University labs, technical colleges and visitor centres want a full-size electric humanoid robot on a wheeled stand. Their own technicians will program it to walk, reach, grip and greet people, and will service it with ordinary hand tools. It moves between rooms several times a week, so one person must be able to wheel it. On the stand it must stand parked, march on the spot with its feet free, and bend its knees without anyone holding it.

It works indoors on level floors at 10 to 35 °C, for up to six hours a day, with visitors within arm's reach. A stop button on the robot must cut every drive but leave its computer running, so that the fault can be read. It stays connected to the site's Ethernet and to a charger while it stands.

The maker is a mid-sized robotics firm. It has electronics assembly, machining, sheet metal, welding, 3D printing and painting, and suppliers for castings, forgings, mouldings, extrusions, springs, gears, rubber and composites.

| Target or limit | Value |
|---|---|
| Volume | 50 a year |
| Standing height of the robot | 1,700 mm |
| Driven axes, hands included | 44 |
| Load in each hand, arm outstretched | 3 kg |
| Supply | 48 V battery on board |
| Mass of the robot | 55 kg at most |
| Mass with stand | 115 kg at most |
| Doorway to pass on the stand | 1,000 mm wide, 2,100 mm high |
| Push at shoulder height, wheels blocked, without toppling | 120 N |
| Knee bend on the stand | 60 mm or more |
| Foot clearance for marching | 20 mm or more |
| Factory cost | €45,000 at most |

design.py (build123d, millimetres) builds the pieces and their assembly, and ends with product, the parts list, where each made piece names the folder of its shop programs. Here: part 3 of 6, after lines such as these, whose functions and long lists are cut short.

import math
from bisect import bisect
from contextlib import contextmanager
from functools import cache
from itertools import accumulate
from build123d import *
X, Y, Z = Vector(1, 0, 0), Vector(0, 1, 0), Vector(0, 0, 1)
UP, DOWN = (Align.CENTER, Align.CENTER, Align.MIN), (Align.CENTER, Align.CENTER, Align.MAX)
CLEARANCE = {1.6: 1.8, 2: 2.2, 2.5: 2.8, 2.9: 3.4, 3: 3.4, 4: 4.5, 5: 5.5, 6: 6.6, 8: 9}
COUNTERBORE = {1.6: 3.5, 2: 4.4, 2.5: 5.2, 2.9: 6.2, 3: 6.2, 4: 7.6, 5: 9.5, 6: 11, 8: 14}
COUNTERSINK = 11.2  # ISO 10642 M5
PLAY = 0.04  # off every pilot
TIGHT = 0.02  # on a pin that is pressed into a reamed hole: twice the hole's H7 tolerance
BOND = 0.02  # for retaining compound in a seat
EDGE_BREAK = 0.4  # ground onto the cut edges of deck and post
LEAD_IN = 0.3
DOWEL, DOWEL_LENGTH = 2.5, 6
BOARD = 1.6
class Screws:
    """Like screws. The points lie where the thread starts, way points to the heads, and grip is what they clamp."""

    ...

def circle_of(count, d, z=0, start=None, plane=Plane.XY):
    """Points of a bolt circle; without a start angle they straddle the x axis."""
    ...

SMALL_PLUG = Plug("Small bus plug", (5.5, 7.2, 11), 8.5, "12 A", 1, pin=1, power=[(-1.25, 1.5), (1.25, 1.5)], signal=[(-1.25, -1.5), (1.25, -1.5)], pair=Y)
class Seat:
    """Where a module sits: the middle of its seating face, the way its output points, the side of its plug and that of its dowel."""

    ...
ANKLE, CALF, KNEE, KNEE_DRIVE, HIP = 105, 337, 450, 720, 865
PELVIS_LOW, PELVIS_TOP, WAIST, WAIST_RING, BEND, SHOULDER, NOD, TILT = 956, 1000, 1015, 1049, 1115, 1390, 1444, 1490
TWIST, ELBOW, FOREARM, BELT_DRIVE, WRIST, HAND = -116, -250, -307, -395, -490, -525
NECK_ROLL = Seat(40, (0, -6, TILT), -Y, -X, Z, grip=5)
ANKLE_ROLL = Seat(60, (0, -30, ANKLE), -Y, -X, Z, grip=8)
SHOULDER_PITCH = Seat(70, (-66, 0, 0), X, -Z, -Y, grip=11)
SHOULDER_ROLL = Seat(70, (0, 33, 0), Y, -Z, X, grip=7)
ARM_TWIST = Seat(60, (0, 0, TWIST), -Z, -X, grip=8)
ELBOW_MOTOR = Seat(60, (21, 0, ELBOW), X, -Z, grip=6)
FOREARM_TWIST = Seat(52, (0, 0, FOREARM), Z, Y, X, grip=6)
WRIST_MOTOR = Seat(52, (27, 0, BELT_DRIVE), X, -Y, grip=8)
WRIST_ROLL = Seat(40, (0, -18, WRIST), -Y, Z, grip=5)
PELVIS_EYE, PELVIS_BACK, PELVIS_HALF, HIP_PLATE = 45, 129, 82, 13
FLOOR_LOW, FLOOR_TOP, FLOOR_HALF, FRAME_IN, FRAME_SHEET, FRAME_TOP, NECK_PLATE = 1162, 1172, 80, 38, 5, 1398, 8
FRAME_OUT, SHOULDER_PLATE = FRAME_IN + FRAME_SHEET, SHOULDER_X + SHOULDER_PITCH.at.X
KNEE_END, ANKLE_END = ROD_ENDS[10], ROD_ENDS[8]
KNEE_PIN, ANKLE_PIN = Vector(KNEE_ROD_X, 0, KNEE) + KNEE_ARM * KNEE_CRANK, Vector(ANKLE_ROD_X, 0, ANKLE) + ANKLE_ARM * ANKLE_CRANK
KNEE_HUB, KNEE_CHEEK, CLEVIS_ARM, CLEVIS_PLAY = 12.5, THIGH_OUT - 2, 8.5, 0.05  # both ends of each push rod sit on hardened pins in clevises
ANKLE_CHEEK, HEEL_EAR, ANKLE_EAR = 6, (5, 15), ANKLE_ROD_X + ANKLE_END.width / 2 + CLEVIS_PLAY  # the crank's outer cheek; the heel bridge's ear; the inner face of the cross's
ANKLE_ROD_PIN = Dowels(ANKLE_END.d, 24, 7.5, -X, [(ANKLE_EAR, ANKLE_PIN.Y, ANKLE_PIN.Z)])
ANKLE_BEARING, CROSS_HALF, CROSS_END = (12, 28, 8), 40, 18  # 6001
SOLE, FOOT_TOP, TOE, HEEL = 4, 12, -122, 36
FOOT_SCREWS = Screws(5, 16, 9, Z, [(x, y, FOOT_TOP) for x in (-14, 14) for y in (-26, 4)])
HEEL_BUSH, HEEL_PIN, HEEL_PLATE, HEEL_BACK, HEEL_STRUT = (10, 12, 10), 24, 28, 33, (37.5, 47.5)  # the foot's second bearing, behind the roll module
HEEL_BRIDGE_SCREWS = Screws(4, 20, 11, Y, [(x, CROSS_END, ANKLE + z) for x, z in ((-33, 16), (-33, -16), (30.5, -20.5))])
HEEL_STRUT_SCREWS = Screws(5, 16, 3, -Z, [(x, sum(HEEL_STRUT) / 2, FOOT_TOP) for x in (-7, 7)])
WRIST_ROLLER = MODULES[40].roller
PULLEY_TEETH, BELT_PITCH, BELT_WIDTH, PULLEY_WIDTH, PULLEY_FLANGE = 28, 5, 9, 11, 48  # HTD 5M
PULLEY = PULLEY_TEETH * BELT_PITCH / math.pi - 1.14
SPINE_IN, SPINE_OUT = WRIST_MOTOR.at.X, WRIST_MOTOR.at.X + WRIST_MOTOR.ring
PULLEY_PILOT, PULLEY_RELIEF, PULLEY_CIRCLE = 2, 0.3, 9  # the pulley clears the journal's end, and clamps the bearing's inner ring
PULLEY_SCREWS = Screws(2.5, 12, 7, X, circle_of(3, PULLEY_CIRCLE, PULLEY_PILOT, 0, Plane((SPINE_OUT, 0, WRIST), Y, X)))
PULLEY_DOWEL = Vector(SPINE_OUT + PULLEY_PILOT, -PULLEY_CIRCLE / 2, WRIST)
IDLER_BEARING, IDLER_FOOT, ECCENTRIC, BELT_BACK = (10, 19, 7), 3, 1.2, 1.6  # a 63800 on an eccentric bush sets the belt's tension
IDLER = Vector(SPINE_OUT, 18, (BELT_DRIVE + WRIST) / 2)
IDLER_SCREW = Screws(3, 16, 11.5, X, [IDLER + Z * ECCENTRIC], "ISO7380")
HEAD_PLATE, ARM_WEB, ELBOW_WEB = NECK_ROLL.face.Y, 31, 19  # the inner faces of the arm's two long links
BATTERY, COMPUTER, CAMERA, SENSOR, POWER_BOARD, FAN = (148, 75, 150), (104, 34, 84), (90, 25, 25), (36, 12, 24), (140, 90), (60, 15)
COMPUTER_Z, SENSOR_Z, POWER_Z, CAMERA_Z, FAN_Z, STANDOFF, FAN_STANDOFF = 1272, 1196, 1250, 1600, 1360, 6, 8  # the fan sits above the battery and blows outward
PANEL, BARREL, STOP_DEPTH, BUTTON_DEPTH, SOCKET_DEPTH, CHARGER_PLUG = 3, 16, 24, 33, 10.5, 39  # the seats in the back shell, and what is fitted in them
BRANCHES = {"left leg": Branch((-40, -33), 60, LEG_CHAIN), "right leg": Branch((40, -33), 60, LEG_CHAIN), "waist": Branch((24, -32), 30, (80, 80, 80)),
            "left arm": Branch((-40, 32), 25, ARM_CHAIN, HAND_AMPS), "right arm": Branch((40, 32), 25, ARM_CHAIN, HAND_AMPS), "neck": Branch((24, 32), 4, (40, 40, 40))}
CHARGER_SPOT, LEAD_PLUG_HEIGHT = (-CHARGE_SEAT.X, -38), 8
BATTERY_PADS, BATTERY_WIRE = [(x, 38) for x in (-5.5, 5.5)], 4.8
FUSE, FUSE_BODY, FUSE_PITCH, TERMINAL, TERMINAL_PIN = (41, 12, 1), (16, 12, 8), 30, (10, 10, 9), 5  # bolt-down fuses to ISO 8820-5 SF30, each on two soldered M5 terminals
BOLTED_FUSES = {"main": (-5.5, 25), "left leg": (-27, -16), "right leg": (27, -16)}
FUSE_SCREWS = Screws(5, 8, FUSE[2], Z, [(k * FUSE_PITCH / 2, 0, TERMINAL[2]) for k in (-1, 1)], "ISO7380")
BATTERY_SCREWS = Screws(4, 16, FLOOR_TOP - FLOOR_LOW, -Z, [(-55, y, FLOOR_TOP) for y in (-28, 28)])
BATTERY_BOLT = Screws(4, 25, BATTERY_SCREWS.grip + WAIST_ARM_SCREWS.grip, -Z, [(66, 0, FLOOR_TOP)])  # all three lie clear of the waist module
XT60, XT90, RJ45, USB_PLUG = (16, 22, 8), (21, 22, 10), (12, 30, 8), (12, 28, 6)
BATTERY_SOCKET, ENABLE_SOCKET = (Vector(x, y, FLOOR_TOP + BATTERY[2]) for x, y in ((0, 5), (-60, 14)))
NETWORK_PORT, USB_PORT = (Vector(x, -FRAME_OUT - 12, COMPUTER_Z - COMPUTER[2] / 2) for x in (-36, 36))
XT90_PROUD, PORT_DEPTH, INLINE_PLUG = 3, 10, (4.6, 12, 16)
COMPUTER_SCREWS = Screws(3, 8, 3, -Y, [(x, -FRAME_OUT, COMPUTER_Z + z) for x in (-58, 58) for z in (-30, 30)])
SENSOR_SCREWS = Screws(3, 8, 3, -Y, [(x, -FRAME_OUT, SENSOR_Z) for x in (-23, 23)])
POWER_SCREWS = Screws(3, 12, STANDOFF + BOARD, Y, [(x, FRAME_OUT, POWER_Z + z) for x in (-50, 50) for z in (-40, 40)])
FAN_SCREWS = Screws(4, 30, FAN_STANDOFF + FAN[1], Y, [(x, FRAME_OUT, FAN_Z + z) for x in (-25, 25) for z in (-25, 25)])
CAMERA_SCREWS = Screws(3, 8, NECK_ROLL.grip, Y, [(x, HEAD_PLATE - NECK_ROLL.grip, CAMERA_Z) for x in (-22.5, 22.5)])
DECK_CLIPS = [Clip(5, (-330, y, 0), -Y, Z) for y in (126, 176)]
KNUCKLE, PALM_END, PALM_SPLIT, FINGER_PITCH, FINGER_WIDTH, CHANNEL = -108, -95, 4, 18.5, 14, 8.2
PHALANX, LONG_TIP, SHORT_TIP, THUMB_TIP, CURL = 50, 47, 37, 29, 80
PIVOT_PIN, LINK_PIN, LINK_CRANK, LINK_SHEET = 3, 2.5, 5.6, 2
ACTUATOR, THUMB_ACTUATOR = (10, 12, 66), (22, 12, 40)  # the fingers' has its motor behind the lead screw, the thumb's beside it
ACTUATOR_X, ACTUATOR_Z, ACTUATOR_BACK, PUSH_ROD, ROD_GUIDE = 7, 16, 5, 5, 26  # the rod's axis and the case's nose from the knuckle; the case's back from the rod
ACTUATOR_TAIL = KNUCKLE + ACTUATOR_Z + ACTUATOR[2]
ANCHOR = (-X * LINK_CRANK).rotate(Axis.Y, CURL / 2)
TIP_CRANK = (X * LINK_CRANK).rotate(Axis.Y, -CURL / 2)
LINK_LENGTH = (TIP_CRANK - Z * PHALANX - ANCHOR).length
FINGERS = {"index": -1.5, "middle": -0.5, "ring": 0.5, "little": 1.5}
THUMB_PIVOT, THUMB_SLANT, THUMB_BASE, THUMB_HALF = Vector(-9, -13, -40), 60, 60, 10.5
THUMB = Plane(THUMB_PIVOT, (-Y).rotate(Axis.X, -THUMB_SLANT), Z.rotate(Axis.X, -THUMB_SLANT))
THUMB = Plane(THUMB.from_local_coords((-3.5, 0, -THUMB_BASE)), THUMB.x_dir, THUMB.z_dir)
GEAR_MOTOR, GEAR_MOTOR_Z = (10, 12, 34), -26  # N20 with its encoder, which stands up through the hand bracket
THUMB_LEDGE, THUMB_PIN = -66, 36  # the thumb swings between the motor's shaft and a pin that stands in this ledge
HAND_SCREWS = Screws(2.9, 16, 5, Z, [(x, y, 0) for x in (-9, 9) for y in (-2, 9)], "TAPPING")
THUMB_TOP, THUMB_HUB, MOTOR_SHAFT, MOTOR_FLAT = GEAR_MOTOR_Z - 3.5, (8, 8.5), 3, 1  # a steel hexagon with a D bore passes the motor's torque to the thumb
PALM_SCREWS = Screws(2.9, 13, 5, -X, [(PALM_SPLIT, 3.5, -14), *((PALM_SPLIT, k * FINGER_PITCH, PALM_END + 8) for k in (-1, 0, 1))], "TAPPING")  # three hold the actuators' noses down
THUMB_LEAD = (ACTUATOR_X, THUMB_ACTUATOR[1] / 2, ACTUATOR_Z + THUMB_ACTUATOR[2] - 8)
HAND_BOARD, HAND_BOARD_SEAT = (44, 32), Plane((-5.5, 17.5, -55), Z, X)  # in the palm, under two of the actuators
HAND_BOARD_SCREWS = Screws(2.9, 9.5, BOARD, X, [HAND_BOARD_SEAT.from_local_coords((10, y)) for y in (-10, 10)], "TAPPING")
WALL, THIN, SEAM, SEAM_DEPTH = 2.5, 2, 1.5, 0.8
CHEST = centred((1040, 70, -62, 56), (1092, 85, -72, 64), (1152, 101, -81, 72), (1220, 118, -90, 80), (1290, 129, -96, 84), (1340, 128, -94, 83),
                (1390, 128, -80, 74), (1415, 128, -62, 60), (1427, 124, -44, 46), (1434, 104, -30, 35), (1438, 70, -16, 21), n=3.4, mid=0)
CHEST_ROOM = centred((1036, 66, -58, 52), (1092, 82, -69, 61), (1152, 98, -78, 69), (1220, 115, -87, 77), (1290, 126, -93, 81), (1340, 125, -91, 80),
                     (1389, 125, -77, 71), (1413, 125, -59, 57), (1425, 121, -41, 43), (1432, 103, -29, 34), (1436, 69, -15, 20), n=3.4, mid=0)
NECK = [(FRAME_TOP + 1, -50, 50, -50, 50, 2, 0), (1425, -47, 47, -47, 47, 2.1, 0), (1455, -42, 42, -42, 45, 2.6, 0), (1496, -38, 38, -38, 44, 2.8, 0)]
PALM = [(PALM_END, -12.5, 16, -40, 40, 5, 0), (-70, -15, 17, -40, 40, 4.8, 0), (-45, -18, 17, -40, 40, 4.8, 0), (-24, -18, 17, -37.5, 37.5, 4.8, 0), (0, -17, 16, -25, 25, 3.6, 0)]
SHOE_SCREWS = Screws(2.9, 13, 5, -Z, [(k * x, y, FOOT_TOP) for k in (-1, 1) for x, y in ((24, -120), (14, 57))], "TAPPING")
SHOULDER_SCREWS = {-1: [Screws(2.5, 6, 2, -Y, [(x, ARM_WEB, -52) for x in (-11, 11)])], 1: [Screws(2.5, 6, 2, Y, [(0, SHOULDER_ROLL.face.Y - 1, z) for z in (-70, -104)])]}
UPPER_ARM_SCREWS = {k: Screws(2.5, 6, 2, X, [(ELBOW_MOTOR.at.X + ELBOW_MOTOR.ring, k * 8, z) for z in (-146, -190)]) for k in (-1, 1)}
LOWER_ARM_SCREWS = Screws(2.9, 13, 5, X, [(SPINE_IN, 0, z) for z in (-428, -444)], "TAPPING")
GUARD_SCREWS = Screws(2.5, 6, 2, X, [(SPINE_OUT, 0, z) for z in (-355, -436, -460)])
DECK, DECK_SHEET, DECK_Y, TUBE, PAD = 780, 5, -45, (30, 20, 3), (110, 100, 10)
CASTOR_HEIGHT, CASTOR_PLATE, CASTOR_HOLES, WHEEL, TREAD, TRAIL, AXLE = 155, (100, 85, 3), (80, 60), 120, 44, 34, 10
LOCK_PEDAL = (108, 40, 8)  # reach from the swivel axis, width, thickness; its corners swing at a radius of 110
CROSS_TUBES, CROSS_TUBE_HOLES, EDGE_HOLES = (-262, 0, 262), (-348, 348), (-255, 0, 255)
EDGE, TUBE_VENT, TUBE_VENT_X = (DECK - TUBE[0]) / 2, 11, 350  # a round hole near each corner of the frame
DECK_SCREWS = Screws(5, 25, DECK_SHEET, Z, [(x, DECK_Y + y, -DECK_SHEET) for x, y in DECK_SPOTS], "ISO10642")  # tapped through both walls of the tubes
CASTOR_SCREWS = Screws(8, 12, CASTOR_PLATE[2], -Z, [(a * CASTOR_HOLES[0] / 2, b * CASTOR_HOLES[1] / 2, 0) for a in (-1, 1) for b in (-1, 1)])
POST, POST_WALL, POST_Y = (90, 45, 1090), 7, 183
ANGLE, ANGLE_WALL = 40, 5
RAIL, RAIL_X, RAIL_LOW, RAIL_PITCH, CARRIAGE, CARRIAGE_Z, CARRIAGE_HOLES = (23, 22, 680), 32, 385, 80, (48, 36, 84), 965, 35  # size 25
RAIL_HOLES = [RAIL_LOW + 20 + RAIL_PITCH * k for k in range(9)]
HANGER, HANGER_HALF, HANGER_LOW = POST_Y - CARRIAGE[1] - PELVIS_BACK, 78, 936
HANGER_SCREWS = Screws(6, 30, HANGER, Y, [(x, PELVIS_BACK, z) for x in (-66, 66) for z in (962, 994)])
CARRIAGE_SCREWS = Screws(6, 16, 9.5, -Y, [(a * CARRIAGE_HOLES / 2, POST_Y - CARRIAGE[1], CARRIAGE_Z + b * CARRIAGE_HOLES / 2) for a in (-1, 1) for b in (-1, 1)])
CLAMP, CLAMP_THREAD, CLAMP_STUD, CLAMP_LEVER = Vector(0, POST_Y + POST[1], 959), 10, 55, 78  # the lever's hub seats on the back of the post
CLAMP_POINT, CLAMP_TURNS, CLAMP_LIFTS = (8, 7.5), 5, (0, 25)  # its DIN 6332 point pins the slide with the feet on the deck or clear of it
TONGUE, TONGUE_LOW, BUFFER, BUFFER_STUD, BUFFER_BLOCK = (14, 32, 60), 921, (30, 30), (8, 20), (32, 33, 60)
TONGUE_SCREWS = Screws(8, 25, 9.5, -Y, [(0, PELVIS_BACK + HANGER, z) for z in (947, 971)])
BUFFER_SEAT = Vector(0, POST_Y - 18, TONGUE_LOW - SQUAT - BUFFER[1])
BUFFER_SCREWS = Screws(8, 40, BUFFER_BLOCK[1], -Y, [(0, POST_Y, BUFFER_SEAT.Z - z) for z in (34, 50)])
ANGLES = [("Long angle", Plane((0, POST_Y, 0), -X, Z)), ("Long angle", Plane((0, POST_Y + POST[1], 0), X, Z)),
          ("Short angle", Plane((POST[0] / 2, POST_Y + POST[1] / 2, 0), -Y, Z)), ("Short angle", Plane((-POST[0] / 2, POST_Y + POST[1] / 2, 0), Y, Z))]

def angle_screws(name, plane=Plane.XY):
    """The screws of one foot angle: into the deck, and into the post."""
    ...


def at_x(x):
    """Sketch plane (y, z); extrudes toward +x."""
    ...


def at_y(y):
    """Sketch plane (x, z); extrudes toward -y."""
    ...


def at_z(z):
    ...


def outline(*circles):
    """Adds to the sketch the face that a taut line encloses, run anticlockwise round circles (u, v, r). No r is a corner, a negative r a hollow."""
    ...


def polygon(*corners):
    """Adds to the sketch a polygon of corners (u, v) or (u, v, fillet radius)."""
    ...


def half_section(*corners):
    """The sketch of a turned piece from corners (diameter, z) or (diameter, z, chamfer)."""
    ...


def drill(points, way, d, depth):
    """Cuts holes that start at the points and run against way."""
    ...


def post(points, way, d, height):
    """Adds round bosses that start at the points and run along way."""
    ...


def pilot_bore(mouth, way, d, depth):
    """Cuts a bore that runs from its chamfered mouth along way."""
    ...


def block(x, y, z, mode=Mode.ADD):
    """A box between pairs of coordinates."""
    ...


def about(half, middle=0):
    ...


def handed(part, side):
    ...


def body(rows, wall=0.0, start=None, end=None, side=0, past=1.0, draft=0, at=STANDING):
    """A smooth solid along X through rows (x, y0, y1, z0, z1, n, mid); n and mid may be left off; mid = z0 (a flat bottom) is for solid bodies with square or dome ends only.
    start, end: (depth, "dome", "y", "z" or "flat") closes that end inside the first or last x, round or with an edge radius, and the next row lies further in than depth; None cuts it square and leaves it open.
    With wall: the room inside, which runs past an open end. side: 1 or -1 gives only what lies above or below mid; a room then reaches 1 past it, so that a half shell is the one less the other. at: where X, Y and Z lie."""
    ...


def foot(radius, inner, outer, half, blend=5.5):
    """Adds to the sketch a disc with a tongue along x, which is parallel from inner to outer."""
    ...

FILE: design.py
def make_ankle_cross(side):
    """Swings in the fork and holds the roll module; the ear at its back grips the push rod's pin."""
    front, back = ANKLE_ROLL.at.Y - ANKLE_ROLL.ring, CROSS_END
    low, high, eye = ANKLE - 22, ANKLE + CROSS_END, 8.5
    with BuildPart() as cross:
        with BuildSketch(at_y(back)):
            outline((CROSS_HALF, low), (CROSS_HALF, high), (0, ANKLE, 33), (-CROSS_HALF, high), (-CROSS_HALF, low), (0, ANKLE, 33))
        extrude(amount=back - front)
        with BuildSketch(at_x(ANKLE_EAR)):
            outline((back, ANKLE_PIN.Z + eye), (back, ANKLE_PIN.Z - eye), (ANKLE_PIN.Y, ANKLE_PIN.Z, eye))
        extrude(amount=CROSS_HALF - ANKLE_EAR)
        drill([(0, back, ANKLE)], Y, ANKLE_ROLL.module.d + 1, back - ANKLE_ROLL.at.Y)
        ANKLE_ROLL.housing_holes()
        for k in (-1, 1):
            pilot_bore((k * CROSS_HALF, 0, ANKLE), -X * k, ANKLE_BEARING[1] + BOND, ANKLE_BEARING[2])
            drill([(k * CROSS_HALF, 0, ANKLE)], X * k, ANKLE_BEARING[1] - 4, ANKLE_BEARING[2] + 0.5)
        ANKLE_ROD_PIN.seats(CROSS_HALF - ANKLE_EAR)
        HEEL_BRIDGE_SCREWS.thread()
    return handed(cross.part, side)


def make_heel_bridge(side):
    """Stands on the back of the ankle cross, centred on the roll module's cap, and carries the bush for the heel pin and the far end of the push rod's pin"""
    ear, half = ANKLE_EAR - ANKLE_END.width - 2 * CLEVIS_PLAY, HEEL_EAR[1] / 2
    feet = [(p.X, p.Z, 5) for p in HEEL_BRIDGE_SCREWS.points]
    with BuildPart() as bridge:
        with BuildSketch(at_y(HEEL_BACK)):
            outline(*feet, (ear - 3, ANKLE_PIN.Z + half, 4))
        extrude(amount=HEEL_BACK - CROSS_END)
        block((ear - HEEL_EAR[0], ear), (HEEL_BACK, ANKLE_PIN.Y + half), about(half, ANKLE_PIN.Z))
        ANKLE_ROD_PIN.holes(ANKLE_ROD_PIN.length)
        drill([(0, CROSS_END, ANKLE)], -Y, ANKLE_ROLL.module.cap + PLAY, HEEL_PLATE - CROSS_END)
        block((-CROSS_HALF, 0), (CROSS_END, HEEL_PLATE), about(6, ANKLE), Mode.SUBTRACT)  # room for a screw of the cap
        post([(0, HEEL_BACK, ANKLE)], -Y, HEEL_BUSH[1] + 5, HEEL_BUSH[2])
        pilot_bore((0, HEEL_BACK, ANKLE), -Y, HEEL_BUSH[1], HEEL_BUSH[2])
        HEEL_BRIDGE_SCREWS.clearance(sunk=HEEL_BACK - CROSS_END - HEEL_BRIDGE_SCREWS.grip)
    return handed(bridge.part, side)


def make_heel_strut():
    front, back = HEEL_STRUT
    with BuildPart() as strut:
        with BuildSketch(at_y(back)):
            outline((-13, FOOT_TOP), (13, FOOT_TOP), (0, ANKLE, 9))
        extrude(amount=back - front)
        drill([(0, back, ANKLE)], Y, HEEL_BUSH[0] - TIGHT, back - front)
        HEEL_STRUT_SCREWS.thread()
    return strut.part


def make_foot_bracket():
    face = ANKLE_ROLL.face.Y
    with BuildPart() as bracket:
        with BuildSketch(at_y(face)):
            outline((-21, FOOT_TOP), (21, FOOT_TOP), (41, 76, -20), (0, ANKLE, 27), (-41, 76, -20))
        extrude(amount=ANKLE_ROLL.grip)
        block(about(21), (face, 12), (FOOT_TOP, FOOT_TOP + FOOT_SCREWS.grip))
        ANKLE_ROLL.output_holes()
        FOOT_SCREWS.clearance()
    return bracket.part


def make_foot_plate():
    with BuildPart() as plate:
        with BuildSketch(at_z(SOLE)):
            outline((0, TOE, 35), (0, HEEL, 33))
            with Locations((0, -72)):
                RectangleRounded(36, 56, 9, mode=Mode.SUBTRACT)
        extrude(amount=FOOT_TOP - SOLE)
        FOOT_SCREWS.thread(FOOT_TOP - SOLE)
        HEEL_STRUT_SCREWS.clearance(sunk=FOOT_TOP - SOLE - HEEL_STRUT_SCREWS.grip)
        SHOE_SCREWS.clearance(sunk=FOOT_TOP - SOLE - SHOE_SCREWS.grip)
    return plate.part


def make_sole():
    with BuildPart() as sole:
        with BuildSketch():
            outline((0, TOE, 40), (0, HEEL, 37))
        extrude(amount=SOLE)
    return sole.part


# ================================================================ Arms
def make_shoulder_bracket():
    """A hub on the shoulder pitch output, with an arm that reaches round the back of the cap to the roll output"""
    inner, outer, half = -45.5, -38.5, SHOULDER_ROLL.disc + 0.5
    back = SHOULDER_ROLL.face.Y + SHOULDER_ROLL.grip
    with BuildPart() as bracket:
        post([SHOULDER_PITCH.face], X, 2 * SHOULDER_PITCH.disc + 1, inner - SHOULDER_PITCH.face.X)
        with BuildSketch(at_x(inner)):
            outline((0, 0, SHOULDER_PITCH.disc + 0.5), (SHOULDER_ROLL.face.Y, -half), (back, -half), (back, half), (SHOULDER_ROLL.face.Y, half))
        extrude(amount=outer - inner)
        with BuildSketch(at_y(back)):
            outline((0, 0, half), (inner, half), (inner, -half))
        extrude(amount=SHOULDER_ROLL.grip)
        SHOULDER_PITCH.output_holes(sunk=outer - SHOULDER_PITCH.face.X - SHOULDER_PITCH.grip)
        SHOULDER_ROLL.output_holes()
        block((SHOULDER_PITCH.face.X, outer), (0, back), about(3.5), Mode.SUBTRACT)  # way for the arm's cable
    return bracket.part


def make_upper_arm_link():
    back, low, half = SHOULDER_ROLL.at.Y + SHOULDER_ROLL.ring, TWIST - ARM_TWIST.ring, 23
    with BuildPart() as link:
        with BuildSketch(at_y(back)):
            outline((-half, TWIST), (-half, low), (half, low), (half, TWIST), (half + 20, -42, -20), (0, 0, SHOULDER_ROLL.eye), (-half - 20, -42, -20))
        extrude(amount=back - ARM_WEB)
        block(about(50), (ARM_WEB, SHOULDER_ROLL.at.Y), (0.5 - SHOULDER_ROLL.eye, 50), Mode.SUBTRACT)
        with BuildSketch(Plane((0, 0, low), Y, Z)):
            foot(ARM_TWIST.eye, ARM_WEB, back, half)
        extrude(amount=ARM_TWIST.ring)
        SHOULDER_ROLL.housing_holes()
        ARM_TWIST.housing_holes()
        for screws in SHOULDER_SCREWS[-1] + SHOULDER_SCREWS[1]:
            screws.thread(back - ARM_WEB)
    return link.part


def make_elbow_link():
    top, out, half = ARM_TWIST.face.Z, ELBOW_MOTOR.at.X + ELBOW_MOTOR.ring, 16
    with BuildPart() as link:
        with BuildSketch(at_x(ELBOW_WEB)):
            outline((half + 20, ELBOW + 40, -20), (half, top), (-half, top), (-half - 20, ELBOW + 40, -20), (0, ELBOW, ELBOW_MOTOR.eye))
        extrude(amount=out - ELBOW_WEB)
        block((ELBOW_WEB, ELBOW_MOTOR.at.X), about(50), (ELBOW - 50, ELBOW + ELBOW_MOTOR.eye - 0.5), Mode.SUBTRACT)
        with BuildSketch(at_z(top)):
            foot(ARM_TWIST.disc, ELBOW_WEB, out, half)
        extrude(amount=-ARM_TWIST.grip)
        ARM_TWIST.output_holes()
        ELBOW_MOTOR.housing_holes()
        for screws in UPPER_ARM_SCREWS.values():
            screws.thread(out - ELBOW_WEB)
    return link.part


def make_elbow_bracket():
    """Joins the outputs of the elbow and forearm twist modules."""
    face, low, half = ELBOW_MOTOR.face.X, FOREARM_TWIST.face.Z, ELBOW_MOTOR.disc + 3
    with BuildPart() as bracket:
        with BuildSketch(at_x(face)):
            outline((0, ELBOW, half), (-half, low), (half, low))
        extrude(amount=ELBOW_MOTOR.grip)
        with BuildSketch(at_z(low)):
            outline((0, 0, half), (face, -half), (face, half))
        extrude(amount=FOREARM_TWIST.grip)
        ELBOW_MOTOR.output_holes()
        FOREARM_TWIST.output_holes()
    return bracket.part


def make_forearm_frame():
    top, half = FOREARM + FOREARM_TWIST.ring, 17
    with BuildPart() as frame:
        with BuildSketch(at_x(SPINE_IN)):
            outline((half + 40, FOREARM - 20, -40), (half, top), (-half, top), (-half - 40, FOREARM - 20, -40), (0, BELT_DRIVE, WRIST_MOTOR.eye), (0, WRIST, half), (0, BELT_DRIVE, WRIST_MOTOR.eye))
        extrude(amount=WRIST_MOTOR.ring)
        with BuildSketch(at_z(FOREARM)):
            foot(FOREARM_TWIST.eye, SPINE_IN, SPINE_OUT, half)
        extrude(amount=FOREARM_TWIST.ring)
        pilot_bore((SPINE_OUT, 0, WRIST), -X, WRIST_ROLLER[1] + BOND, WRIST_ROLLER[2])
        drill([(SPINE_OUT, 0, WRIST)], X, WRIST_ROLLER[1] - 3, WRIST_MOTOR.ring)  # leaves a shoulder for the bearing
        drill([(p.X, k * p.Y, p.Z) for p in IDLER_SCREW.points for k in (-1, 1)], X, IDLER_SCREW.d, WRIST_MOTOR.ring)
        FOREARM_TWIST.housing_holes()
        WRIST_MOTOR.housing_holes()
        LOWER_ARM_SCREWS.clearance(sunk=WRIST_MOTOR.ring - LOWER_ARM_SCREWS.grip)
        GUARD_SCREWS.thread(WRIST_MOTOR.ring)
    return frame.part


def pulley(flange_at, teeth_at):
    with BuildPart() as wheel:
        with BuildSketch(at_z(teeth_at)):
            Circle(PULLEY / 2)
            with PolarLocations(PULLEY / 2 + 0.5, PULLEY_TEETH):
                SlotCenterToCenter(2, 3.3, mode=Mode.SUBTRACT)
        extrude(amount=PULLEY_WIDTH - 1)
        post([(0, 0, flange_at)], Z, PULLEY_FLANGE, 1)
    return wheel.part


def make_motor_pulley():
    with BuildPart() as wheel:
        add(pulley(0, 1))
        Seat(WRIST_MOTOR.module.d, (0, 0, -WRIST_MOTOR.module.rise), Z, X, grip=WRIST_MOTOR.grip).output_holes(sunk=PULLEY_WIDTH - WRIST_MOTOR.grip)
    return wheel.part


def make_wrist_pulley():
    with BuildPart() as wheel:
        add(pulley(PULLEY_WIDTH, 1))
        post([(0, 0, 0)], Z, 19, 1)
        pilot_bore((0, 0, 0), Z, WRIST_ROLLER[0] + PLAY, PULLEY_PILOT + PULLEY_RELIEF)
        screws = Screws(PULLEY_SCREWS.d, PULLEY_SCREWS.length, PULLEY_SCREWS.grip, Z, circle_of(3, PULLEY_CIRCLE, PULLEY_PILOT, 0))
        screws.clearance(sunk=PULLEY_WIDTH + 1 - PULLEY_PILOT - screws.grip)
        drill([(-PULLEY_CIRCLE / 2, 0, 0)], -Z, DOWEL + PLAY / 2, PULLEY_WIDTH + 1)
    return wheel.part


def make_belt():
    """Its teeth are drawn on the straight run only"""
    half = (BELT_DRIVE - WRIST) / 2
    with BuildPart() as belt:
        for thick, mode in ((BELT_BACK, Mode.ADD), (0.02, Mode.SUBTRACT)):
            with BuildSketch():
                outline((half, 0, PULLEY / 2 + thick), (-half, 0, PULLEY / 2 + thick), (0, -IDLER.Y, thick - BELT_BACK - IDLER_BEARING[1] / 2 - 0.02))
            extrude(amount=BELT_WIDTH, mode=mode)
        post([(k * BELT_PITCH, PULLEY / 2 - 0.3, 0) for k in range(-7, 8)], Z, 3, BELT_WIDTH)
    return belt.part


def make_idler_bush():
    """Turned by its rim, and then locked by its screw"""
    (bore, _, width), top = IDLER_BEARING, IDLER_SCREW.grip
    with BuildPart() as bush:
        revolve(half_section((0, 0), (bore - BOND, 0, LEAD_IN), (bore - BOND, IDLER_FOOT + width), (bore + 3, IDLER_FOOT + width), (bore + 3, top, LEAD_IN), (0, top)), Axis.Z)
        drill([(ECCENTRIC, 0, top)], Z, CLEARANCE[IDLER_SCREW.d], top)
    return bush.part


def make_wrist_cradle():
    inner, outer, front, half = 20.5, SPINE_IN - 2, WRIST_ROLL.at.Y - WRIST_ROLL.ring, 11
    with BuildPart() as cradle:
        with BuildSketch(at_x(inner)):
            outline((0, WRIST, half), (front, WRIST + half), (front, WRIST - half))
        extrude(amount=outer - inner)
        with BuildSketch(at_y(WRIST_ROLL.at.Y)):
            outline((0, WRIST, WRIST_ROLL.eye), (outer, WRIST - half), (outer, WRIST + half))
        extrude(amount=WRIST_ROLL.ring)
        post([(outer, 0, WRIST)], X, 19, SPINE_OUT - WRIST_ROLLER[2] - outer)
        post([(outer, 0, WRIST)], X, WRIST_ROLLER[0], SPINE_OUT + PULLEY_PILOT - outer)
        chamfer(cradle.edges().group_by(Axis.X)[-1], LEAD_IN)
        WRIST_ROLL.housing_holes()
        PULLEY_SCREWS.thread()
        drill([PULLEY_DOWEL], X, DOWEL - TIGHT, PULLEY_DOWEL.X - inner)
    return cradle.part


def make_hand_bracket(side):
    face, half = WRIST_ROLL.face.Y, 16
    with BuildPart() as bracket:
        with BuildSketch(at_y(face)):
            outline((-half, HAND + HAND_SCREWS.grip), (-half, HAND), (half, HAND), (half, HAND + HAND_SCREWS.grip), (0, WRIST, 20))
        extrude(amount=WRIST_ROLL.grip)
        with BuildSketch(at_z(HAND)):
            outline((-half, face), (half, face), (0, 9, half))
        extrude(amount=HAND_SCREWS.grip)
        WRIST_ROLL.output_holes()
        drill([p + Z * HAND for p in HAND_SCREWS.points], -Z, CLEARANCE[HAND_SCREWS.d], HAND_SCREWS.grip)
        drill([(0, 17, HAND)], -Z, 9, HAND_SCREWS.grip)  # hand lead
        with BuildSketch(at_z(HAND)):  # notch for the thumb motor's encoder
            with Locations((THUMB_PIVOT.X - GEAR_MOTOR[0] / 2, THUMB_PIVOT.Y)):
                RectangleRounded(2 * GEAR_MOTOR[0] + 3, GEAR_MOTOR[1] + 3, 3.2)
        extrude(amount=HAND_SCREWS.grip, mode=Mode.SUBTRACT)
    return handed(bracket.part, side)


# ================================================================ Hands
def actuator_room(plane):
    """Cuts the pocket of one finger actuator, and the way for its rod; the plane is the finger's."""
    with Locations(plane):
        with Locations((ACTUATOR_X, 0, ACTUATOR_Z - 0.1)):
            Box(*(size + 0.2 for size in ACTUATOR), align=UP, mode=Mode.SUBTRACT)
            Box(PUSH_ROD + 3, PUSH_ROD + 1, 6, align=DOWN, mode=Mode.SUBTRACT)


def knuckle_lugs(plane, spans):
    """Adds the lugs that carry a finger's two pins, over spans in y."""
    for low, high in spans:
        with BuildSketch(Plane(plane.from_local_coords((0, high, 0)), plane.x_dir, -plane.y_dir)) as lug:
            outline((0, 0, PALM_SPLIT), (PALM_SPLIT, 18), (-5, 18), (ANCHOR.X, ANCHOR.Z, 4))
            Circle((PIVOT_PIN - TIGHT) / 2, mode=Mode.SUBTRACT)
            with Locations((ANCHOR.X, ANCHOR.Z)):
                Circle((LINK_PIN - TIGHT) / 2, mode=Mode.SUBTRACT)
        extrude(lug.sketch, amount=high - low)


@cache
def hand_block():
    with BuildPart() as hand:
        add(body(PALM))
        for place in FINGERS.values():
            actuator_room(Plane((0, place * FINGER_PITCH, KNUCKLE)))
        block((-2.5, 5.5), about(31), (ACTUATOR_TAIL, ACTUATOR_TAIL + 7.5), Mode.SUBTRACT)  # ways for the leads
        block((-2.5, 7), (12.2, 20.5), (ACTUATOR_TAIL, 1), Mode.SUBTRACT)
        block((-5, 3), (-19, -13), (ACTUATOR_TAIL, -4), Mode.SUBTRACT)
    return hand.part


def make_palm(side):
    gap = FINGER_WIDTH / 2 + 0.25
    with BuildPart() as palm:
        add(hand_block())
        block((PALM_SPLIT, 30), about(50), (KNUCKLE, 5), Mode.SUBTRACT)
        knuckle_lugs(Plane((0, 0, KNUCKLE)), [((k - 0.5) * FINGER_PITCH + gap, (k + 0.5) * FINGER_PITCH - gap) for k in range(-2, 3)])
        with BuildSketch(at_x(2)):  # room for the thumb to swing
            polygon((-50, GEAR_MOTOR_Z - 3), (-50, -83), (-20, THUMB_LEDGE), (THUMB_PIVOT.Y + THUMB_HALF + 1, THUMB_LEDGE, 4), (THUMB_PIVOT.Y + THUMB_HALF + 1, GEAR_MOTOR_Z - 3))
        extrude(amount=-30, mode=Mode.SUBTRACT)
        block(about(GEAR_MOTOR[0] / 2 + 0.1, THUMB_PIVOT.X), about(GEAR_MOTOR[1] / 2 + 0.1, THUMB_PIVOT.Y), (GEAR_MOTOR_Z, 1), Mode.SUBTRACT)
        drill([(THUMB_PIVOT.X, THUMB_PIVOT.Y, GEAR_MOTOR_Z)], Z, PIVOT_PIN + 0.3, 4)
        drill([(THUMB_PIVOT.X, THUMB_PIVOT.Y, THUMB_LEDGE)], Z, PIVOT_PIN - TIGHT, THUMB_LEDGE - PALM_END)
        with BuildSketch(HAND_BOARD_SEAT.offset(-1.5)):  # room for the board and the leads that reach it
            RectangleRounded(HAND_BOARD[0] + 1, HAND_BOARD[1] + 1, 2)
        extrude(amount=15, mode=Mode.SUBTRACT)
        block((-2.5, PALM_SPLIT), (12.2, 24.8), (HAND_BOARD_SEAT.origin.Z, ACTUATOR_TAIL + 1), Mode.SUBTRACT)
        block((-2.5, PALM_SPLIT), (-31, -27), (GEAR_MOTOR_Z - 4, ACTUATOR_TAIL + 1), Mode.SUBTRACT)
        post(HAND_BOARD_SCREWS.points, -X, 7, 2)
        HAND_BOARD_SCREWS.thread()
        PALM_SCREWS.clearance(sunk=20)
        HAND_SCREWS.thread()
    return handed(palm.part, side)


def make_hand_back(side):
    with BuildPart() as back:
        add(hand_block())
        block((-30, PALM_SPLIT), about(50), (KNUCKLE, 5), Mode.SUBTRACT)
        PALM_SCREWS.thread()
        HAND_SCREWS.thread()
    return handed(back.part, side)


def make_hand_board():
    with BuildPart() as board:
        with BuildSketch():
            RectangleRounded(*HAND_BOARD, 2)
        extrude(amount=BOARD)
        drill([HAND_BOARD_SEAT.to_local_coords(p) for p in HAND_BOARD_SCREWS.points], -Z, 3.2, BOARD)
    return board.part

def make_thumb_base(side):
    top = Vector(THUMB_PIVOT.X, THUMB_PIVOT.Y, THUMB_TOP)
    with BuildPart() as base:
        for z, thick, wide in ((13, 29, 2 * THUMB_HALF), (32, 29.5, 2 * THUMB_HALF), (56, 27, 17)):
            with BuildSketch(THUMB.offset(z)):
                with Locations((thick / 2 - 12.5, 0)):
                    RectangleRounded(thick, wide, 4)
        loft(ruled=True)
        post([top], -Z, 18, 29)
        post([top], -Z, 11, top.Z - THUMB_LEDGE - 0.3)
        drill([(top.X, top.Y, THUMB_LEDGE)], -Z, PIVOT_PIN + 0.3, 9)
        knuckle_lugs(THUMB, [(-THUMB_HALF + 0.3, -FINGER_WIDTH / 2 - 0.25), (FINGER_WIDTH / 2 + 0.25, THUMB_HALF - 0.3)])
        with Locations(THUMB):
            with Locations((ACTUATOR_X + ACTUATOR_BACK - THUMB_ACTUATOR[0] / 2, 0, ACTUATOR_Z + THUMB_ACTUATOR[2])):
                Box(THUMB_ACTUATOR[0] + 0.2, THUMB_ACTUATOR[1] + 0.2, THUMB_ACTUATOR[2] + 4, align=DOWN, mode=Mode.SUBTRACT)
        drill([THUMB.from_local_coords(THUMB_LEAD)], -THUMB.y_dir, 3, 8)
        with BuildSketch(Plane(top)):
            RegularPolygon(THUMB_HUB[0] / 2 + 0.1, 6, major_radius=False)
        extrude(amount=-THUMB_HUB[1], mode=Mode.SUBTRACT)
    return handed(base.part, side)


def make_thumb_hub():
    with BuildPart() as hub:
        with BuildSketch():
            RegularPolygon(THUMB_HUB[0] / 2, 6, major_radius=False)
        extrude(amount=-THUMB_HUB[1])
        with BuildSketch():
            Circle((MOTOR_SHAFT + BOND) / 2)
            with Locations((MOTOR_FLAT + (BOND + MOTOR_SHAFT) / 2, 0)):
                Rectangle(MOTOR_SHAFT, MOTOR_SHAFT, mode=Mode.SUBTRACT)
        extrude(amount=-THUMB_HUB[1], mode=Mode.SUBTRACT)
    return hub.part


def make_phalanx():
    """A channel; the forked lever at its knuckle takes the actuator's cross pin."""
    slot = LINK_PIN + 0.1
    with BuildPart() as phalanx:
        with BuildSketch(at_y(0)):
            outline((0, 0, 8.5), (0, -PHALANX, 6.5))
            with Locations(Rot(0, 0, CURL / 2)):
                with Locations((6, 0)):
                    Rectangle(11, slot + 4)
                with Locations((ACTUATOR_X + 3.8, 0)):
                    SlotCenterToCenter(8, slot, mode=Mode.SUBTRACT)
            SlotArc(Edge.make_circle(LINK_CRANK, start_angle=178 - CURL / 2, end_angle=182 + CURL / 2), slot + 0.3, mode=Mode.SUBTRACT)
            Circle(PIVOT_PIN / 2 + 0.05, mode=Mode.SUBTRACT)
            with Locations((0, -PHALANX)):
                Circle((PIVOT_PIN - TIGHT) / 2, mode=Mode.SUBTRACT)
        extrude(amount=FINGER_WIDTH / 2, both=True)
        block((-15, 5.3), about(CHANNEL / 2), (-65, 15), Mode.SUBTRACT)
        with BuildSketch(at_x(0)):  # its back is open at both ends
            with Locations((0, 3), (0, -57)):
                RectangleRounded(CHANNEL, 40, 3.2)
        extrude(amount=15, mode=Mode.SUBTRACT)
    return phalanx.part


def make_fingertip(length):
    with BuildPart() as tip:
        add(body([(-length, -8, 4, -6.5, 6.5, 2.4, 0), (-20, -8, 7, -8, 8, 2.6, 0), (-7.5, -6.5, 7.5, -7.5, 7.5, 3, 0)], start=(7, "dome")))
        with BuildSketch(at_y(0)):
            outline((0, 0, 4), (-4, -10), (5.5, -10), (TIP_CRANK.X, TIP_CRANK.Z, 2.9))
        extrude(amount=CHANNEL / 2 - 0.2, both=True)
        with BuildSketch(at_x(-7)):  # groove in the pad
            outline((0, -16, 1.2), (0, 9 - length, 1.2))
        extrude(amount=-3, mode=Mode.SUBTRACT)
        block(about(9), about(LINK_SHEET / 2 + 0.25), (-7, 8), Mode.SUBTRACT)
        drill([(0, 5, 0)], Y, PIVOT_PIN + 0.2, 10)
        drill([TIP_CRANK + Y * 5], Y, LINK_PIN - TIGHT, 10)
    return tip.part


def make_finger_link():
    with BuildPart() as link:
        with BuildSketch():
            with Locations((LINK_LENGTH / 2, 0)):
                Rectangle(LINK_LENGTH, 3)
            with Locations((0, 0), (LINK_LENGTH, 0)):
                Circle(3)
                Circle(LINK_PIN / 2 + 0.05, mode=Mode.SUBTRACT)
        extrude(amount=LINK_SHEET)
    return link.part


def make_actuator_case(size):
    with BuildPart() as case:
        with Locations((ACTUATOR_BACK - size[0] / 2, 0)):
            Box(*size, align=UP)
        chamfer(case.edges().filter_by(Axis.Z), 1)
        drill([(0, 0, 0)], -Z, PUSH_ROD + 0.1, ROD_GUIDE)
    return case.part


def make_actuator_rod():
    with BuildPart() as rod:
        post([(0, 0, -2)], Z, PUSH_ROD, ROD_GUIDE + 11)
        post([(0, -6.5, 0)], Y, LINK_PIN, 13)
    return rod.part


def make_gear_motor():
    with BuildPart() as motor:
        Box(*GEAR_MOTOR, align=UP)
        drill([(0, 0, 0)], -Z, 3.1, 6)
    return motor.part


def make_gear_motor_shaft():
    with BuildPart() as shaft:
        post([(0, 0, 6)], -Z, MOTOR_SHAFT, 18)
        block((MOTOR_FLAT, 2), about(2), (-12, -3), Mode.SUBTRACT)
    return shaft.part


# ================================================================ Electrics
def make_battery():
    with BuildPart() as pack:
        block(about(BATTERY[0] / 2), about(BATTERY[1] / 2), (FLOOR_TOP, FLOOR_TOP + BATTERY[2]))
        fillet(pack.edges().filter_by(Axis.Z), 6)
        drill(BATTERY_SCREWS.points + BATTERY_BOLT.points, -Z, BATTERY_SCREWS.d, 8)
        with Locations(BATTERY_SOCKET):
            Box(XT90[0], XT90[2], XT90[1] - XT90_PROUD, align=DOWN, mode=Mode.SUBTRACT)
        with Locations(ENABLE_SOCKET):
            Box(*lead_plug_size(2, 1)[:2], LEAD_PLUG_HEIGHT - 2, align=DOWN, mode=Mode.SUBTRACT)
    return pack.part


def lead_plug_size(columns, rows):
    return 2 * columns + 2, 4 + rows / 2, LEAD_PLUG_HEIGHT


def boxed_unit(size, z, screws):
    """A case on the torso's front plate, with a flange for its screws."""
    with BuildPart() as unit:
        block(about(size[0] / 2), (-FRAME_OUT - size[1], -FRAME_OUT), about(size[2] / 2, z))
        block(about(size[0] / 2 + 10), (-FRAME_OUT - screws.grip, -FRAME_OUT), about(size[2] / 2, z))
        screws.clearance()
    return unit.part


def make_computer():
    front = Vector(0, -FRAME_OUT - COMPUTER[1], COMPUTER_Z)
    with BuildPart() as computer:
        add(boxed_unit(COMPUTER, COMPUTER_Z, COMPUTER_SCREWS))
        with Locations(front):
            with GridLocations(8, 0, 12, 1):
                Box(5, 16, COMPUTER[2], mode=Mode.SUBTRACT)
        drill([front], -Y, 48, 8)  # its fan
        post([front + Y], Y, 24, 7)
        for port, plug in ((NETWORK_PORT, RJ45), (USB_PORT, USB_PLUG)):
            with Locations(port):
                Box(plug[0], plug[2], PORT_DEPTH, align=UP, mode=Mode.SUBTRACT)
    return computer.part


def make_attitude_sensor():
    return boxed_unit(SENSOR, SENSOR_Z, SENSOR_SCREWS)


def make_camera():
    back = HEAD_PLATE - NECK_ROLL.grip
    with BuildPart() as camera:
        with BuildSketch(at_y(back)):
            with Locations((0, CAMERA_Z)):
                SlotOverall(CAMERA[0], CAMERA[2])
        extrude(amount=CAMERA[1])
        post([(x, back - CAMERA[1], CAMERA_Z) for x in about(30)], -Y, 14, 4)
        drill(CAMERA_SCREWS.points, Y, CAMERA_SCREWS.d, 5)
    return camera.part


def make_power_board():
    with BuildPart() as board:
        with BuildSketch():
            RectangleRounded(*POWER_BOARD, 3)
        extrude(amount=BOARD)
        drill([(p.X, p.Z - POWER_Z, BOARD) for p in POWER_SCREWS.points], Z, 3.2, BOARD)
        drill([(*p, BOARD) for p in BATTERY_PADS], Z, BATTERY_WIRE, BOARD)
        drill([(x + p.X, y, BOARD) for x, y in BOLTED_FUSES.values() for p in FUSE_SCREWS.points], Z, TERMINAL_PIN, BOARD)
        for plug, spot in [(SMALL_PLUG, CHARGER_SPOT), *((branch.plug, branch.spot) for branch in BRANCHES.values())]:
            drill([Vector(spot) + (*p, BOARD) for p in plug.power], Z, plug.pin, BOARD)
    return board.part


def make_fuse():
    with BuildPart() as fuse:
        with BuildSketch():
            RectangleRounded(*FUSE[:2], 3)
        extrude(amount=FUSE[2])
        Box(*FUSE_BODY)
        drill([(p.X, 0, 0) for p in FUSE_SCREWS.points], -Z, CLEARANCE[FUSE_SCREWS.d], FUSE[2])
    return fuse.part


def make_fuse_terminal():
    with BuildPart() as terminal:
        Box(*TERMINAL, align=UP)
        post([(0, 0, 0)], -Z, TERMINAL_PIN - 0.2, BOARD + 1)
        drill([Z * TERMINAL[2]], Z, FUSE_SCREWS.d, TERMINAL[2] - 1)
    return terminal.part


def make_fan():
    """Frame, struts and rotor as one"""
    with BuildPart() as fan:
        with BuildSketch(at_y(FRAME_OUT + FAN_STANDOFF)):
            with Locations((0, FAN_Z)):
                RectangleRounded(FAN[0], FAN[0], 4)
                Circle(28.5, mode=Mode.SUBTRACT)
                Circle(14.5)
                with PolarLocations(21.5, 7):
                    Rectangle(16, 2)
        extrude(amount=-FAN[1])
        FAN_SCREWS.clearance()
    return fan.part


def make_cable_plug(size):
    with BuildPart() as plug:
        Box(*size, align=UP)
        chamfer(plug.edges().filter_by(Axis.Y).group_by(Axis.Z)[-1], 2)
    return plug.part


def make_stop_button():
    """Its mushroom head is drawn as part of the body"""
    with BuildPart() as button:
        revolve(half_section((0, -STOP_DEPTH), (14, -STOP_DEPTH), (14, -10), (BARREL, -10), (BARREL, 0), (20, 0), (20, 5), (12, 5), (12, 13), (30, 13), (30, 27, 5), (0, 27)), Axis.Z)
    return button.part


def make_push_button():
    """Its button and tabs are drawn as part of the body"""
    with BuildPart() as button:
        revolve(half_section((0, -26), (14, -26), (14, -15), (BARREL, -15), (BARREL, 0), (18, 0), (18, 2, 0.8), (12, 2), (12, 2.3), (0, 2.3)), Axis.Z)
        block(about(4.25), about(1.4), (-BUTTON_DEPTH, -26))
    return button.part


def make_charging_socket():
    with BuildPart() as socket:
        revolve(half_section((0, -SOCKET_DEPTH), (11, -SOCKET_DEPTH), (11, -PANEL - 2.5), (19, -PANEL - 2.5), (19, -PANEL), (BARREL, -PANEL), (BARREL, 8.5), (13, 8.5), (13, 0), (0, 0)), Axis.Z)
    return socket.part


def make_charger_plug():
    """Its coupling ring is drawn as part of the body"""
    with BuildPart() as plug:
        revolve(half_section((0, 0), (12.9, 0), (12.9, 8.5), (BARREL, 8.5), (BARREL, 3.5), (19, 3.5), (19, 12), (17, 12), (17, 26), (11, 31), (11, CHARGER_PLUG), (0, CHARGER_PLUG)), Axis.Z)
    return plug.part


# ================================================================ Trolley
def deck_outline():
    with BuildSketch() as square:
        with Locations((0, DECK_Y)):
            RectangleRounded(DECK, DECK, 3)
    return square.sketch


def make_deck():
    with BuildPart() as deck:
        extrude(deck_outline(), amount=-DECK_SHEET)
        chamfer(deck.faces().sort_by(Axis.Z)[-1].edges(), EDGE_BREAK)
        with Locations(*DECK_SCREWS.at(DECK_SHEET)):
            CounterSinkHole(CLEARANCE[5] / 2, COUNTERSINK / 2, counter_sink_angle=90)
        for name, plane in ANGLES:
            angle_screws(name, plane)[0].thread(DECK_SHEET)
        for clip in DECK_CLIPS:
            clip.screw.thread(DECK_SHEET)
    return deck.part


def make_tube(mitred):
    """A tube of the deck's frame, along x with its top on z = 0: mitred at the edge, or square across the middle"""
    half = DECK / 2 if mitred else DECK / 2 - TUBE[0]
    with BuildPart() as tube:
        with BuildSketch(at_x(0)):
            with Locations((0, -TUBE[1] / 2)):
                Rectangle(*TUBE[:2])
                Rectangle(TUBE[0] - 2 * TUBE[2], TUBE[1] - 2 * TUBE[2], mode=Mode.SUBTRACT)
        extrude(amount=half, both=True)
        if mitred:
            with BuildSketch():
                polygon((-half, -TUBE[0] / 2), (half, -TUBE[0] / 2), (0, half - TUBE[0] / 2))
            extrude(amount=-TUBE[1], mode=Mode.INTERSECT)
            drill([(x, -TUBE[0] / 2, -TUBE[1] / 2) for x in about(TUBE_VENT_X)], -Y, TUBE_VENT, TUBE[2])
        drill([(x, 0, 0) for x in (EDGE_HOLES if mitred else CROSS_TUBE_HOLES)], Z, DECK_SCREWS.d, TUBE[1])
    return tube.part


def make_castor_pad():
    with BuildPart() as pad:
        with BuildSketch():
            RectangleRounded(*PAD[:2], 4)
        extrude(amount=PAD[2])
        CASTOR_SCREWS.thread(PAD[2])
    return pad.part


def make_castor_plate():
    with BuildPart() as plate:
        with BuildSketch():
            RectangleRounded(*CASTOR_PLATE[:2], 7)
        extrude(amount=-CASTOR_PLATE[2])
        post([(0, 0, 0)], -Z, 66, 14)  # swivel race
        post([(0, 0, 0)], -Z, 12, 24)  # king pin
        CASTOR_SCREWS.clearance()
    return plate.part


def make_castor_fork():
    """A moulded hood. The pedal that locks wheel and swivel is drawn as one with it"""
    axle = (-TRAIL, WHEEL / 2 - CASTOR_HEIGHT)
    with BuildPart() as fork:
        with BuildSketch(at_y(0)):
            outline((-22, -26.1, 12), (*axle, 26), (-8, -88, 46), (22, -26.1, 12))
        extrude(amount=34, both=True)
        fillet(fork.edges().filter_by(Axis.Y, reverse=True), 9)
        drill([(axle[0], TREAD / 2 + 2, axle[1])], Y, WHEEL + 7, TREAD + 4)
        post([(axle[0], -36, axle[1])], Y, AXLE, 72)
        block((28, LOCK_PEDAL[0]), about(LOCK_PEDAL[1] / 2), about(LOCK_PEDAL[2] / 2, -60))
        drill([(0, 0, 0)], Z, 12.1, 24.1)
    return fork.part


def make_castor_wheel():
    with BuildPart() as wheel:
        side = [(AXLE + 0.2, TREAD / 2 + 1.9), (26, TREAD / 2 + 1.9), (30, TREAD / 2 - 5), (88, TREAD / 2 - 5), (94, TREAD / 2), (WHEEL - 13, TREAD / 2), (WHEEL - 4, TREAD / 2 - 5), (WHEEL, TREAD / 2 - 13)]
        revolve(half_section(*side, *((d, -z) for d, z in side[::-1])), Axis.Z)
    return wheel.part


def post_section():
    with BuildSketch() as profile:
        with Locations((0, POST_Y + POST[1] / 2)):
            RectangleRounded(*POST[:2], 1)
            RectangleRounded(POST[0] - 2 * POST_WALL, POST[1] - 2 * POST_WALL, 2, mode=Mode.SUBTRACT)
            with GridLocations(22, POST[1], 2, 2):
                Rectangle(6, 4, mode=Mode.SUBTRACT)
    return profile.sketch


def make_post():
    with BuildPart() as column:
        extrude(post_section(), amount=POST[2])
        chamfer(column.faces().sort_by(Axis.Z)[-1].edges(), EDGE_BREAK)
        drill([(x, POST_Y, z) for x in about(RAIL_X) for z in RAIL_HOLES], -Y, 6, POST_WALL)
        BUFFER_SCREWS.thread(POST_WALL)
        drill([CLAMP], Y, CLAMP_THREAD, POST[1])  # tapped through both walls in one go
        for name, plane in ANGLES:
            angle_screws(name, plane)[1].thread(POST_WALL)
    return column.part


def make_angle(name):
    with BuildPart() as angle:
        with BuildSketch(at_x(0)):
            polygon((0, 0), (ANGLE, 0), (ANGLE, ANGLE_WALL), (ANGLE_WALL, ANGLE_WALL), (ANGLE_WALL, ANGLE), (0, ANGLE))
        extrude(amount=POST[name == "Short angle"] / 2, both=True)
        for screws in angle_screws(name):
            screws.clearance()
    return angle.part


def rail_section(gap=0):
    with BuildSketch() as profile:
        half = [(RAIL[0] / 2, 0), (RAIL[0] / 2, 7), (RAIL[0] / 2 - 3, 10), (RAIL[0] / 2 - 3, 13), (RAIL[0] / 2, 16), (RAIL[0] / 2, RAIL[1] - 2), (RAIL[0] / 2 - 2, RAIL[1] + gap)]
        polygon(*((x + gap, POST_Y - y) for x, y in half), *((-x - gap, POST_Y - y) for x, y in half[::-1]))
    return profile.sketch


def make_rail():
    with BuildPart() as rail:
        extrude(Pos(0, 0, RAIL_LOW) * rail_section(), amount=RAIL[2])
        Screws(6, 20, 13, -Y, [(0, POST_Y, z) for z in RAIL_HOLES]).clearance(sunk=RAIL[1] - 13)
    return rail.part


def make_carriage():
    with BuildPart() as carriage:
        block(about(CARRIAGE[0] / 2), (POST_Y - CARRIAGE[1], POST_Y - 5.5), about(CARRIAGE[2] / 2, CARRIAGE_Z))
        extrude(Pos(0, 0, RAIL_LOW) * rail_section(0.05), amount=RAIL[2], mode=Mode.SUBTRACT)
        drill(CARRIAGE_SCREWS.points, -Y, CARRIAGE_SCREWS.d, 8)
    return carriage.part


def make_hanger():
    """Joins the pelvis to both carriages"""
    with BuildPart() as hanger:
        with BuildSketch(at_y(PELVIS_BACK + HANGER)):
            polygon((-60, HANGER_LOW, 5), (60, HANGER_LOW, 5), (HANGER_HALF, PELVIS_LOW, 5), (HANGER_HALF, PELVIS_TOP, 4), (-HANGER_HALF, PELVIS_TOP, 4), (-HANGER_HALF, PELVIS_LOW, 5))
        extrude(amount=HANGER)
        with Locations(*((x, 0, 0) for x in about(RAIL_X))):
            CARRIAGE_SCREWS.clearance(sunk=HANGER - CARRIAGE_SCREWS.grip)
        HANGER_SCREWS.clearance()
        TONGUE_SCREWS.clearance(sunk=HANGER - TONGUE_SCREWS.grip)
    return hanger.part


def make_clamp_lever():
    """Along z from the face of its hub. Its handle lifts and sets in steps; it is drawn as one with the stud"""
    point, shoulder = CLAMP_POINT[0], CLAMP_POINT[1] - CLAMP_STUD
    with BuildPart() as lever:
        revolve(half_section((0, -CLAMP_STUD), (point, -CLAMP_STUD, 0.8), (point, shoulder), (CLAMP_THREAD, shoulder, 0.8), (CLAMP_THREAD, 0), (14, 0), (14, 5), (18, 5), (16, 26, 1.5), (0, 26)), Axis.Z)
        with BuildSketch(at_y(0)):
            outline((0, 18, 5.5), (CLAMP_LEVER - 4, 38, 4))
        extrude(amount=5.5, both=True)
    return lever.part


def make_stop_tongue():
    """Hangs between the carriages, takes the lever's point in one of its holes, and lands on the buffer"""
    back, hole = PELVIS_BACK + HANGER + TONGUE[1], CLAMP_POINT[0] + 0.1
    with BuildPart() as tongue:
        block(about(TONGUE[0] / 2), (PELVIS_BACK + HANGER, back), (TONGUE_LOW, TONGUE_LOW + TONGUE[2]))
        TONGUE_SCREWS.thread()
        with Locations(*(Plane((0, back - CLAMP_POINT[1], CLAMP.Z - lift), z_dir=-Y) for lift in CLAMP_LIFTS)):
            Cylinder(hole / 2, CLAMP_POINT[1], align=DOWN, mode=Mode.SUBTRACT)
            Cone(hole / 2, 0.05, 0.3 * hole, align=UP, mode=Mode.SUBTRACT)
    return tongue.part


def make_buffer_block():
    with BuildPart() as seat:
        block(about(BUFFER_BLOCK[0] / 2), (POST_Y - BUFFER_BLOCK[1], POST_Y), (BUFFER_SEAT.Z - BUFFER_BLOCK[2], BUFFER_SEAT.Z))
        Screws(*BUFFER_STUD, 0, Z, [BUFFER_SEAT]).thread()
        BUFFER_SCREWS.clearance()
    return seat.part


def make_buffer():
    with BuildPart() as buffer:
        post([(0, 0, 0)], Z, *BUFFER)
        post([(0, 0, 0)], -Z, *BUFFER_STUD)
    return buffer.part


# ================================================================ Covers
def bosses(screws, within, d=None):
    """Adds bosses from the screws' seats out to the wall; within is the cover's body at half its wall."""
    way = -screws.way if screws.kind == "TAPPING" else screws.way
    for p in screws.points:
        add(Solid.make_cylinder((d or COUNTERBORE[screws.d] + 3) / 2, 130, Plane(p, z_dir=way)).intersect(within))


def screw_wells(rows_of_screws, within, d=None):
    """Adds hollow bosses, at whose floors the screws hold a cover on its frame."""
    for screws in rows_of_screws:
        bosses(screws, within, d)
        screws.clearance(sunk=130)


def prism(plane, depth, *corners):
    with BuildPart() as tool:
        with BuildSketch(plane):
            polygon(*corners)
        extrude(amount=depth)
    return tool.part


def bulge(profile, z, way, wall=0):
    """The dome over a module's cap; its seam lies at the bottom."""
    points = [(r - wall, x - wall * (k > 1)) if r else (0, x - wall) for k, (r, x) in enumerate(profile)]
    with BuildPart() as dome:
        with BuildSketch(Plane((0, 0, z), -Z, (-Z).cross(way))):
            with BuildLine():
                Polyline(points[-1], (0, points[0][1]), points[0], points[1])
                Spline(*points[1:], tangents=(Vector(points[1]) - Vector(points[0]), (-1, 0)))
            make_face()
        revolve(axis=Axis((0, 0, z), way))
    return dome.part


def keep_half(half, seam=0):
    """Cuts away all but the front (-1) or back (1) of a cover."""
    block(about(200), (seam + half * 0.15, seam - half * 200), (-600, 1800), Mode.SUBTRACT)


def seam(z, skin, x=(-200, 200)):
    """Cuts a level seam line; skin is the cover's body at the seam's depth."""
    add(prism(at_y(200), 400, *((u, z + k * SEAM / 2) for u, k in zip((*x, *x[::-1]), (-1, -1, 1, 1)))) - skin, mode=Mode.SUBTRACT)


def neckline(wall=0):
    """The scoop in front of the neck."""
    with BuildPart() as scoop:
        with BuildSketch(at_y(wall - 25)):
            with Locations((0, 1452)):
                Ellipse(61 + wall, 52 + wall)
        extrude(amount=80)
    return scoop.part


@cache
def torso_shell():
    with BuildPart() as shell:
        add(body(CHEST))
        add(body(CHEST_ROOM) - neckline(THIN), mode=Mode.SUBTRACT)
        add(neckline(), mode=Mode.SUBTRACT)
        add(prism(at_x(-150), 300, (-100, 1030), (100, 1030), (100, 1092), (40, 1092, 30), (-20, 1059, 30), (-100, 1059)), mode=Mode.SUBTRACT)  # hem, higher at the back
        add(prism(at_y(-30), 60, (-53, 1050), (53, 1050), (43, 1087, 16), (-43, 1087, 16)), mode=Mode.SUBTRACT)  # arch over the waist
        with BuildSketch(at_z(FRAME_TOP)):  # neck
            Circle(NECK[0][2] + 1.5)
        extrude(amount=60, mode=Mode.SUBTRACT)
        drill([(150, 0, SHOULDER)], X, 2 * SHOULDER_PITCH.disc + 4, 300)
    return shell.part
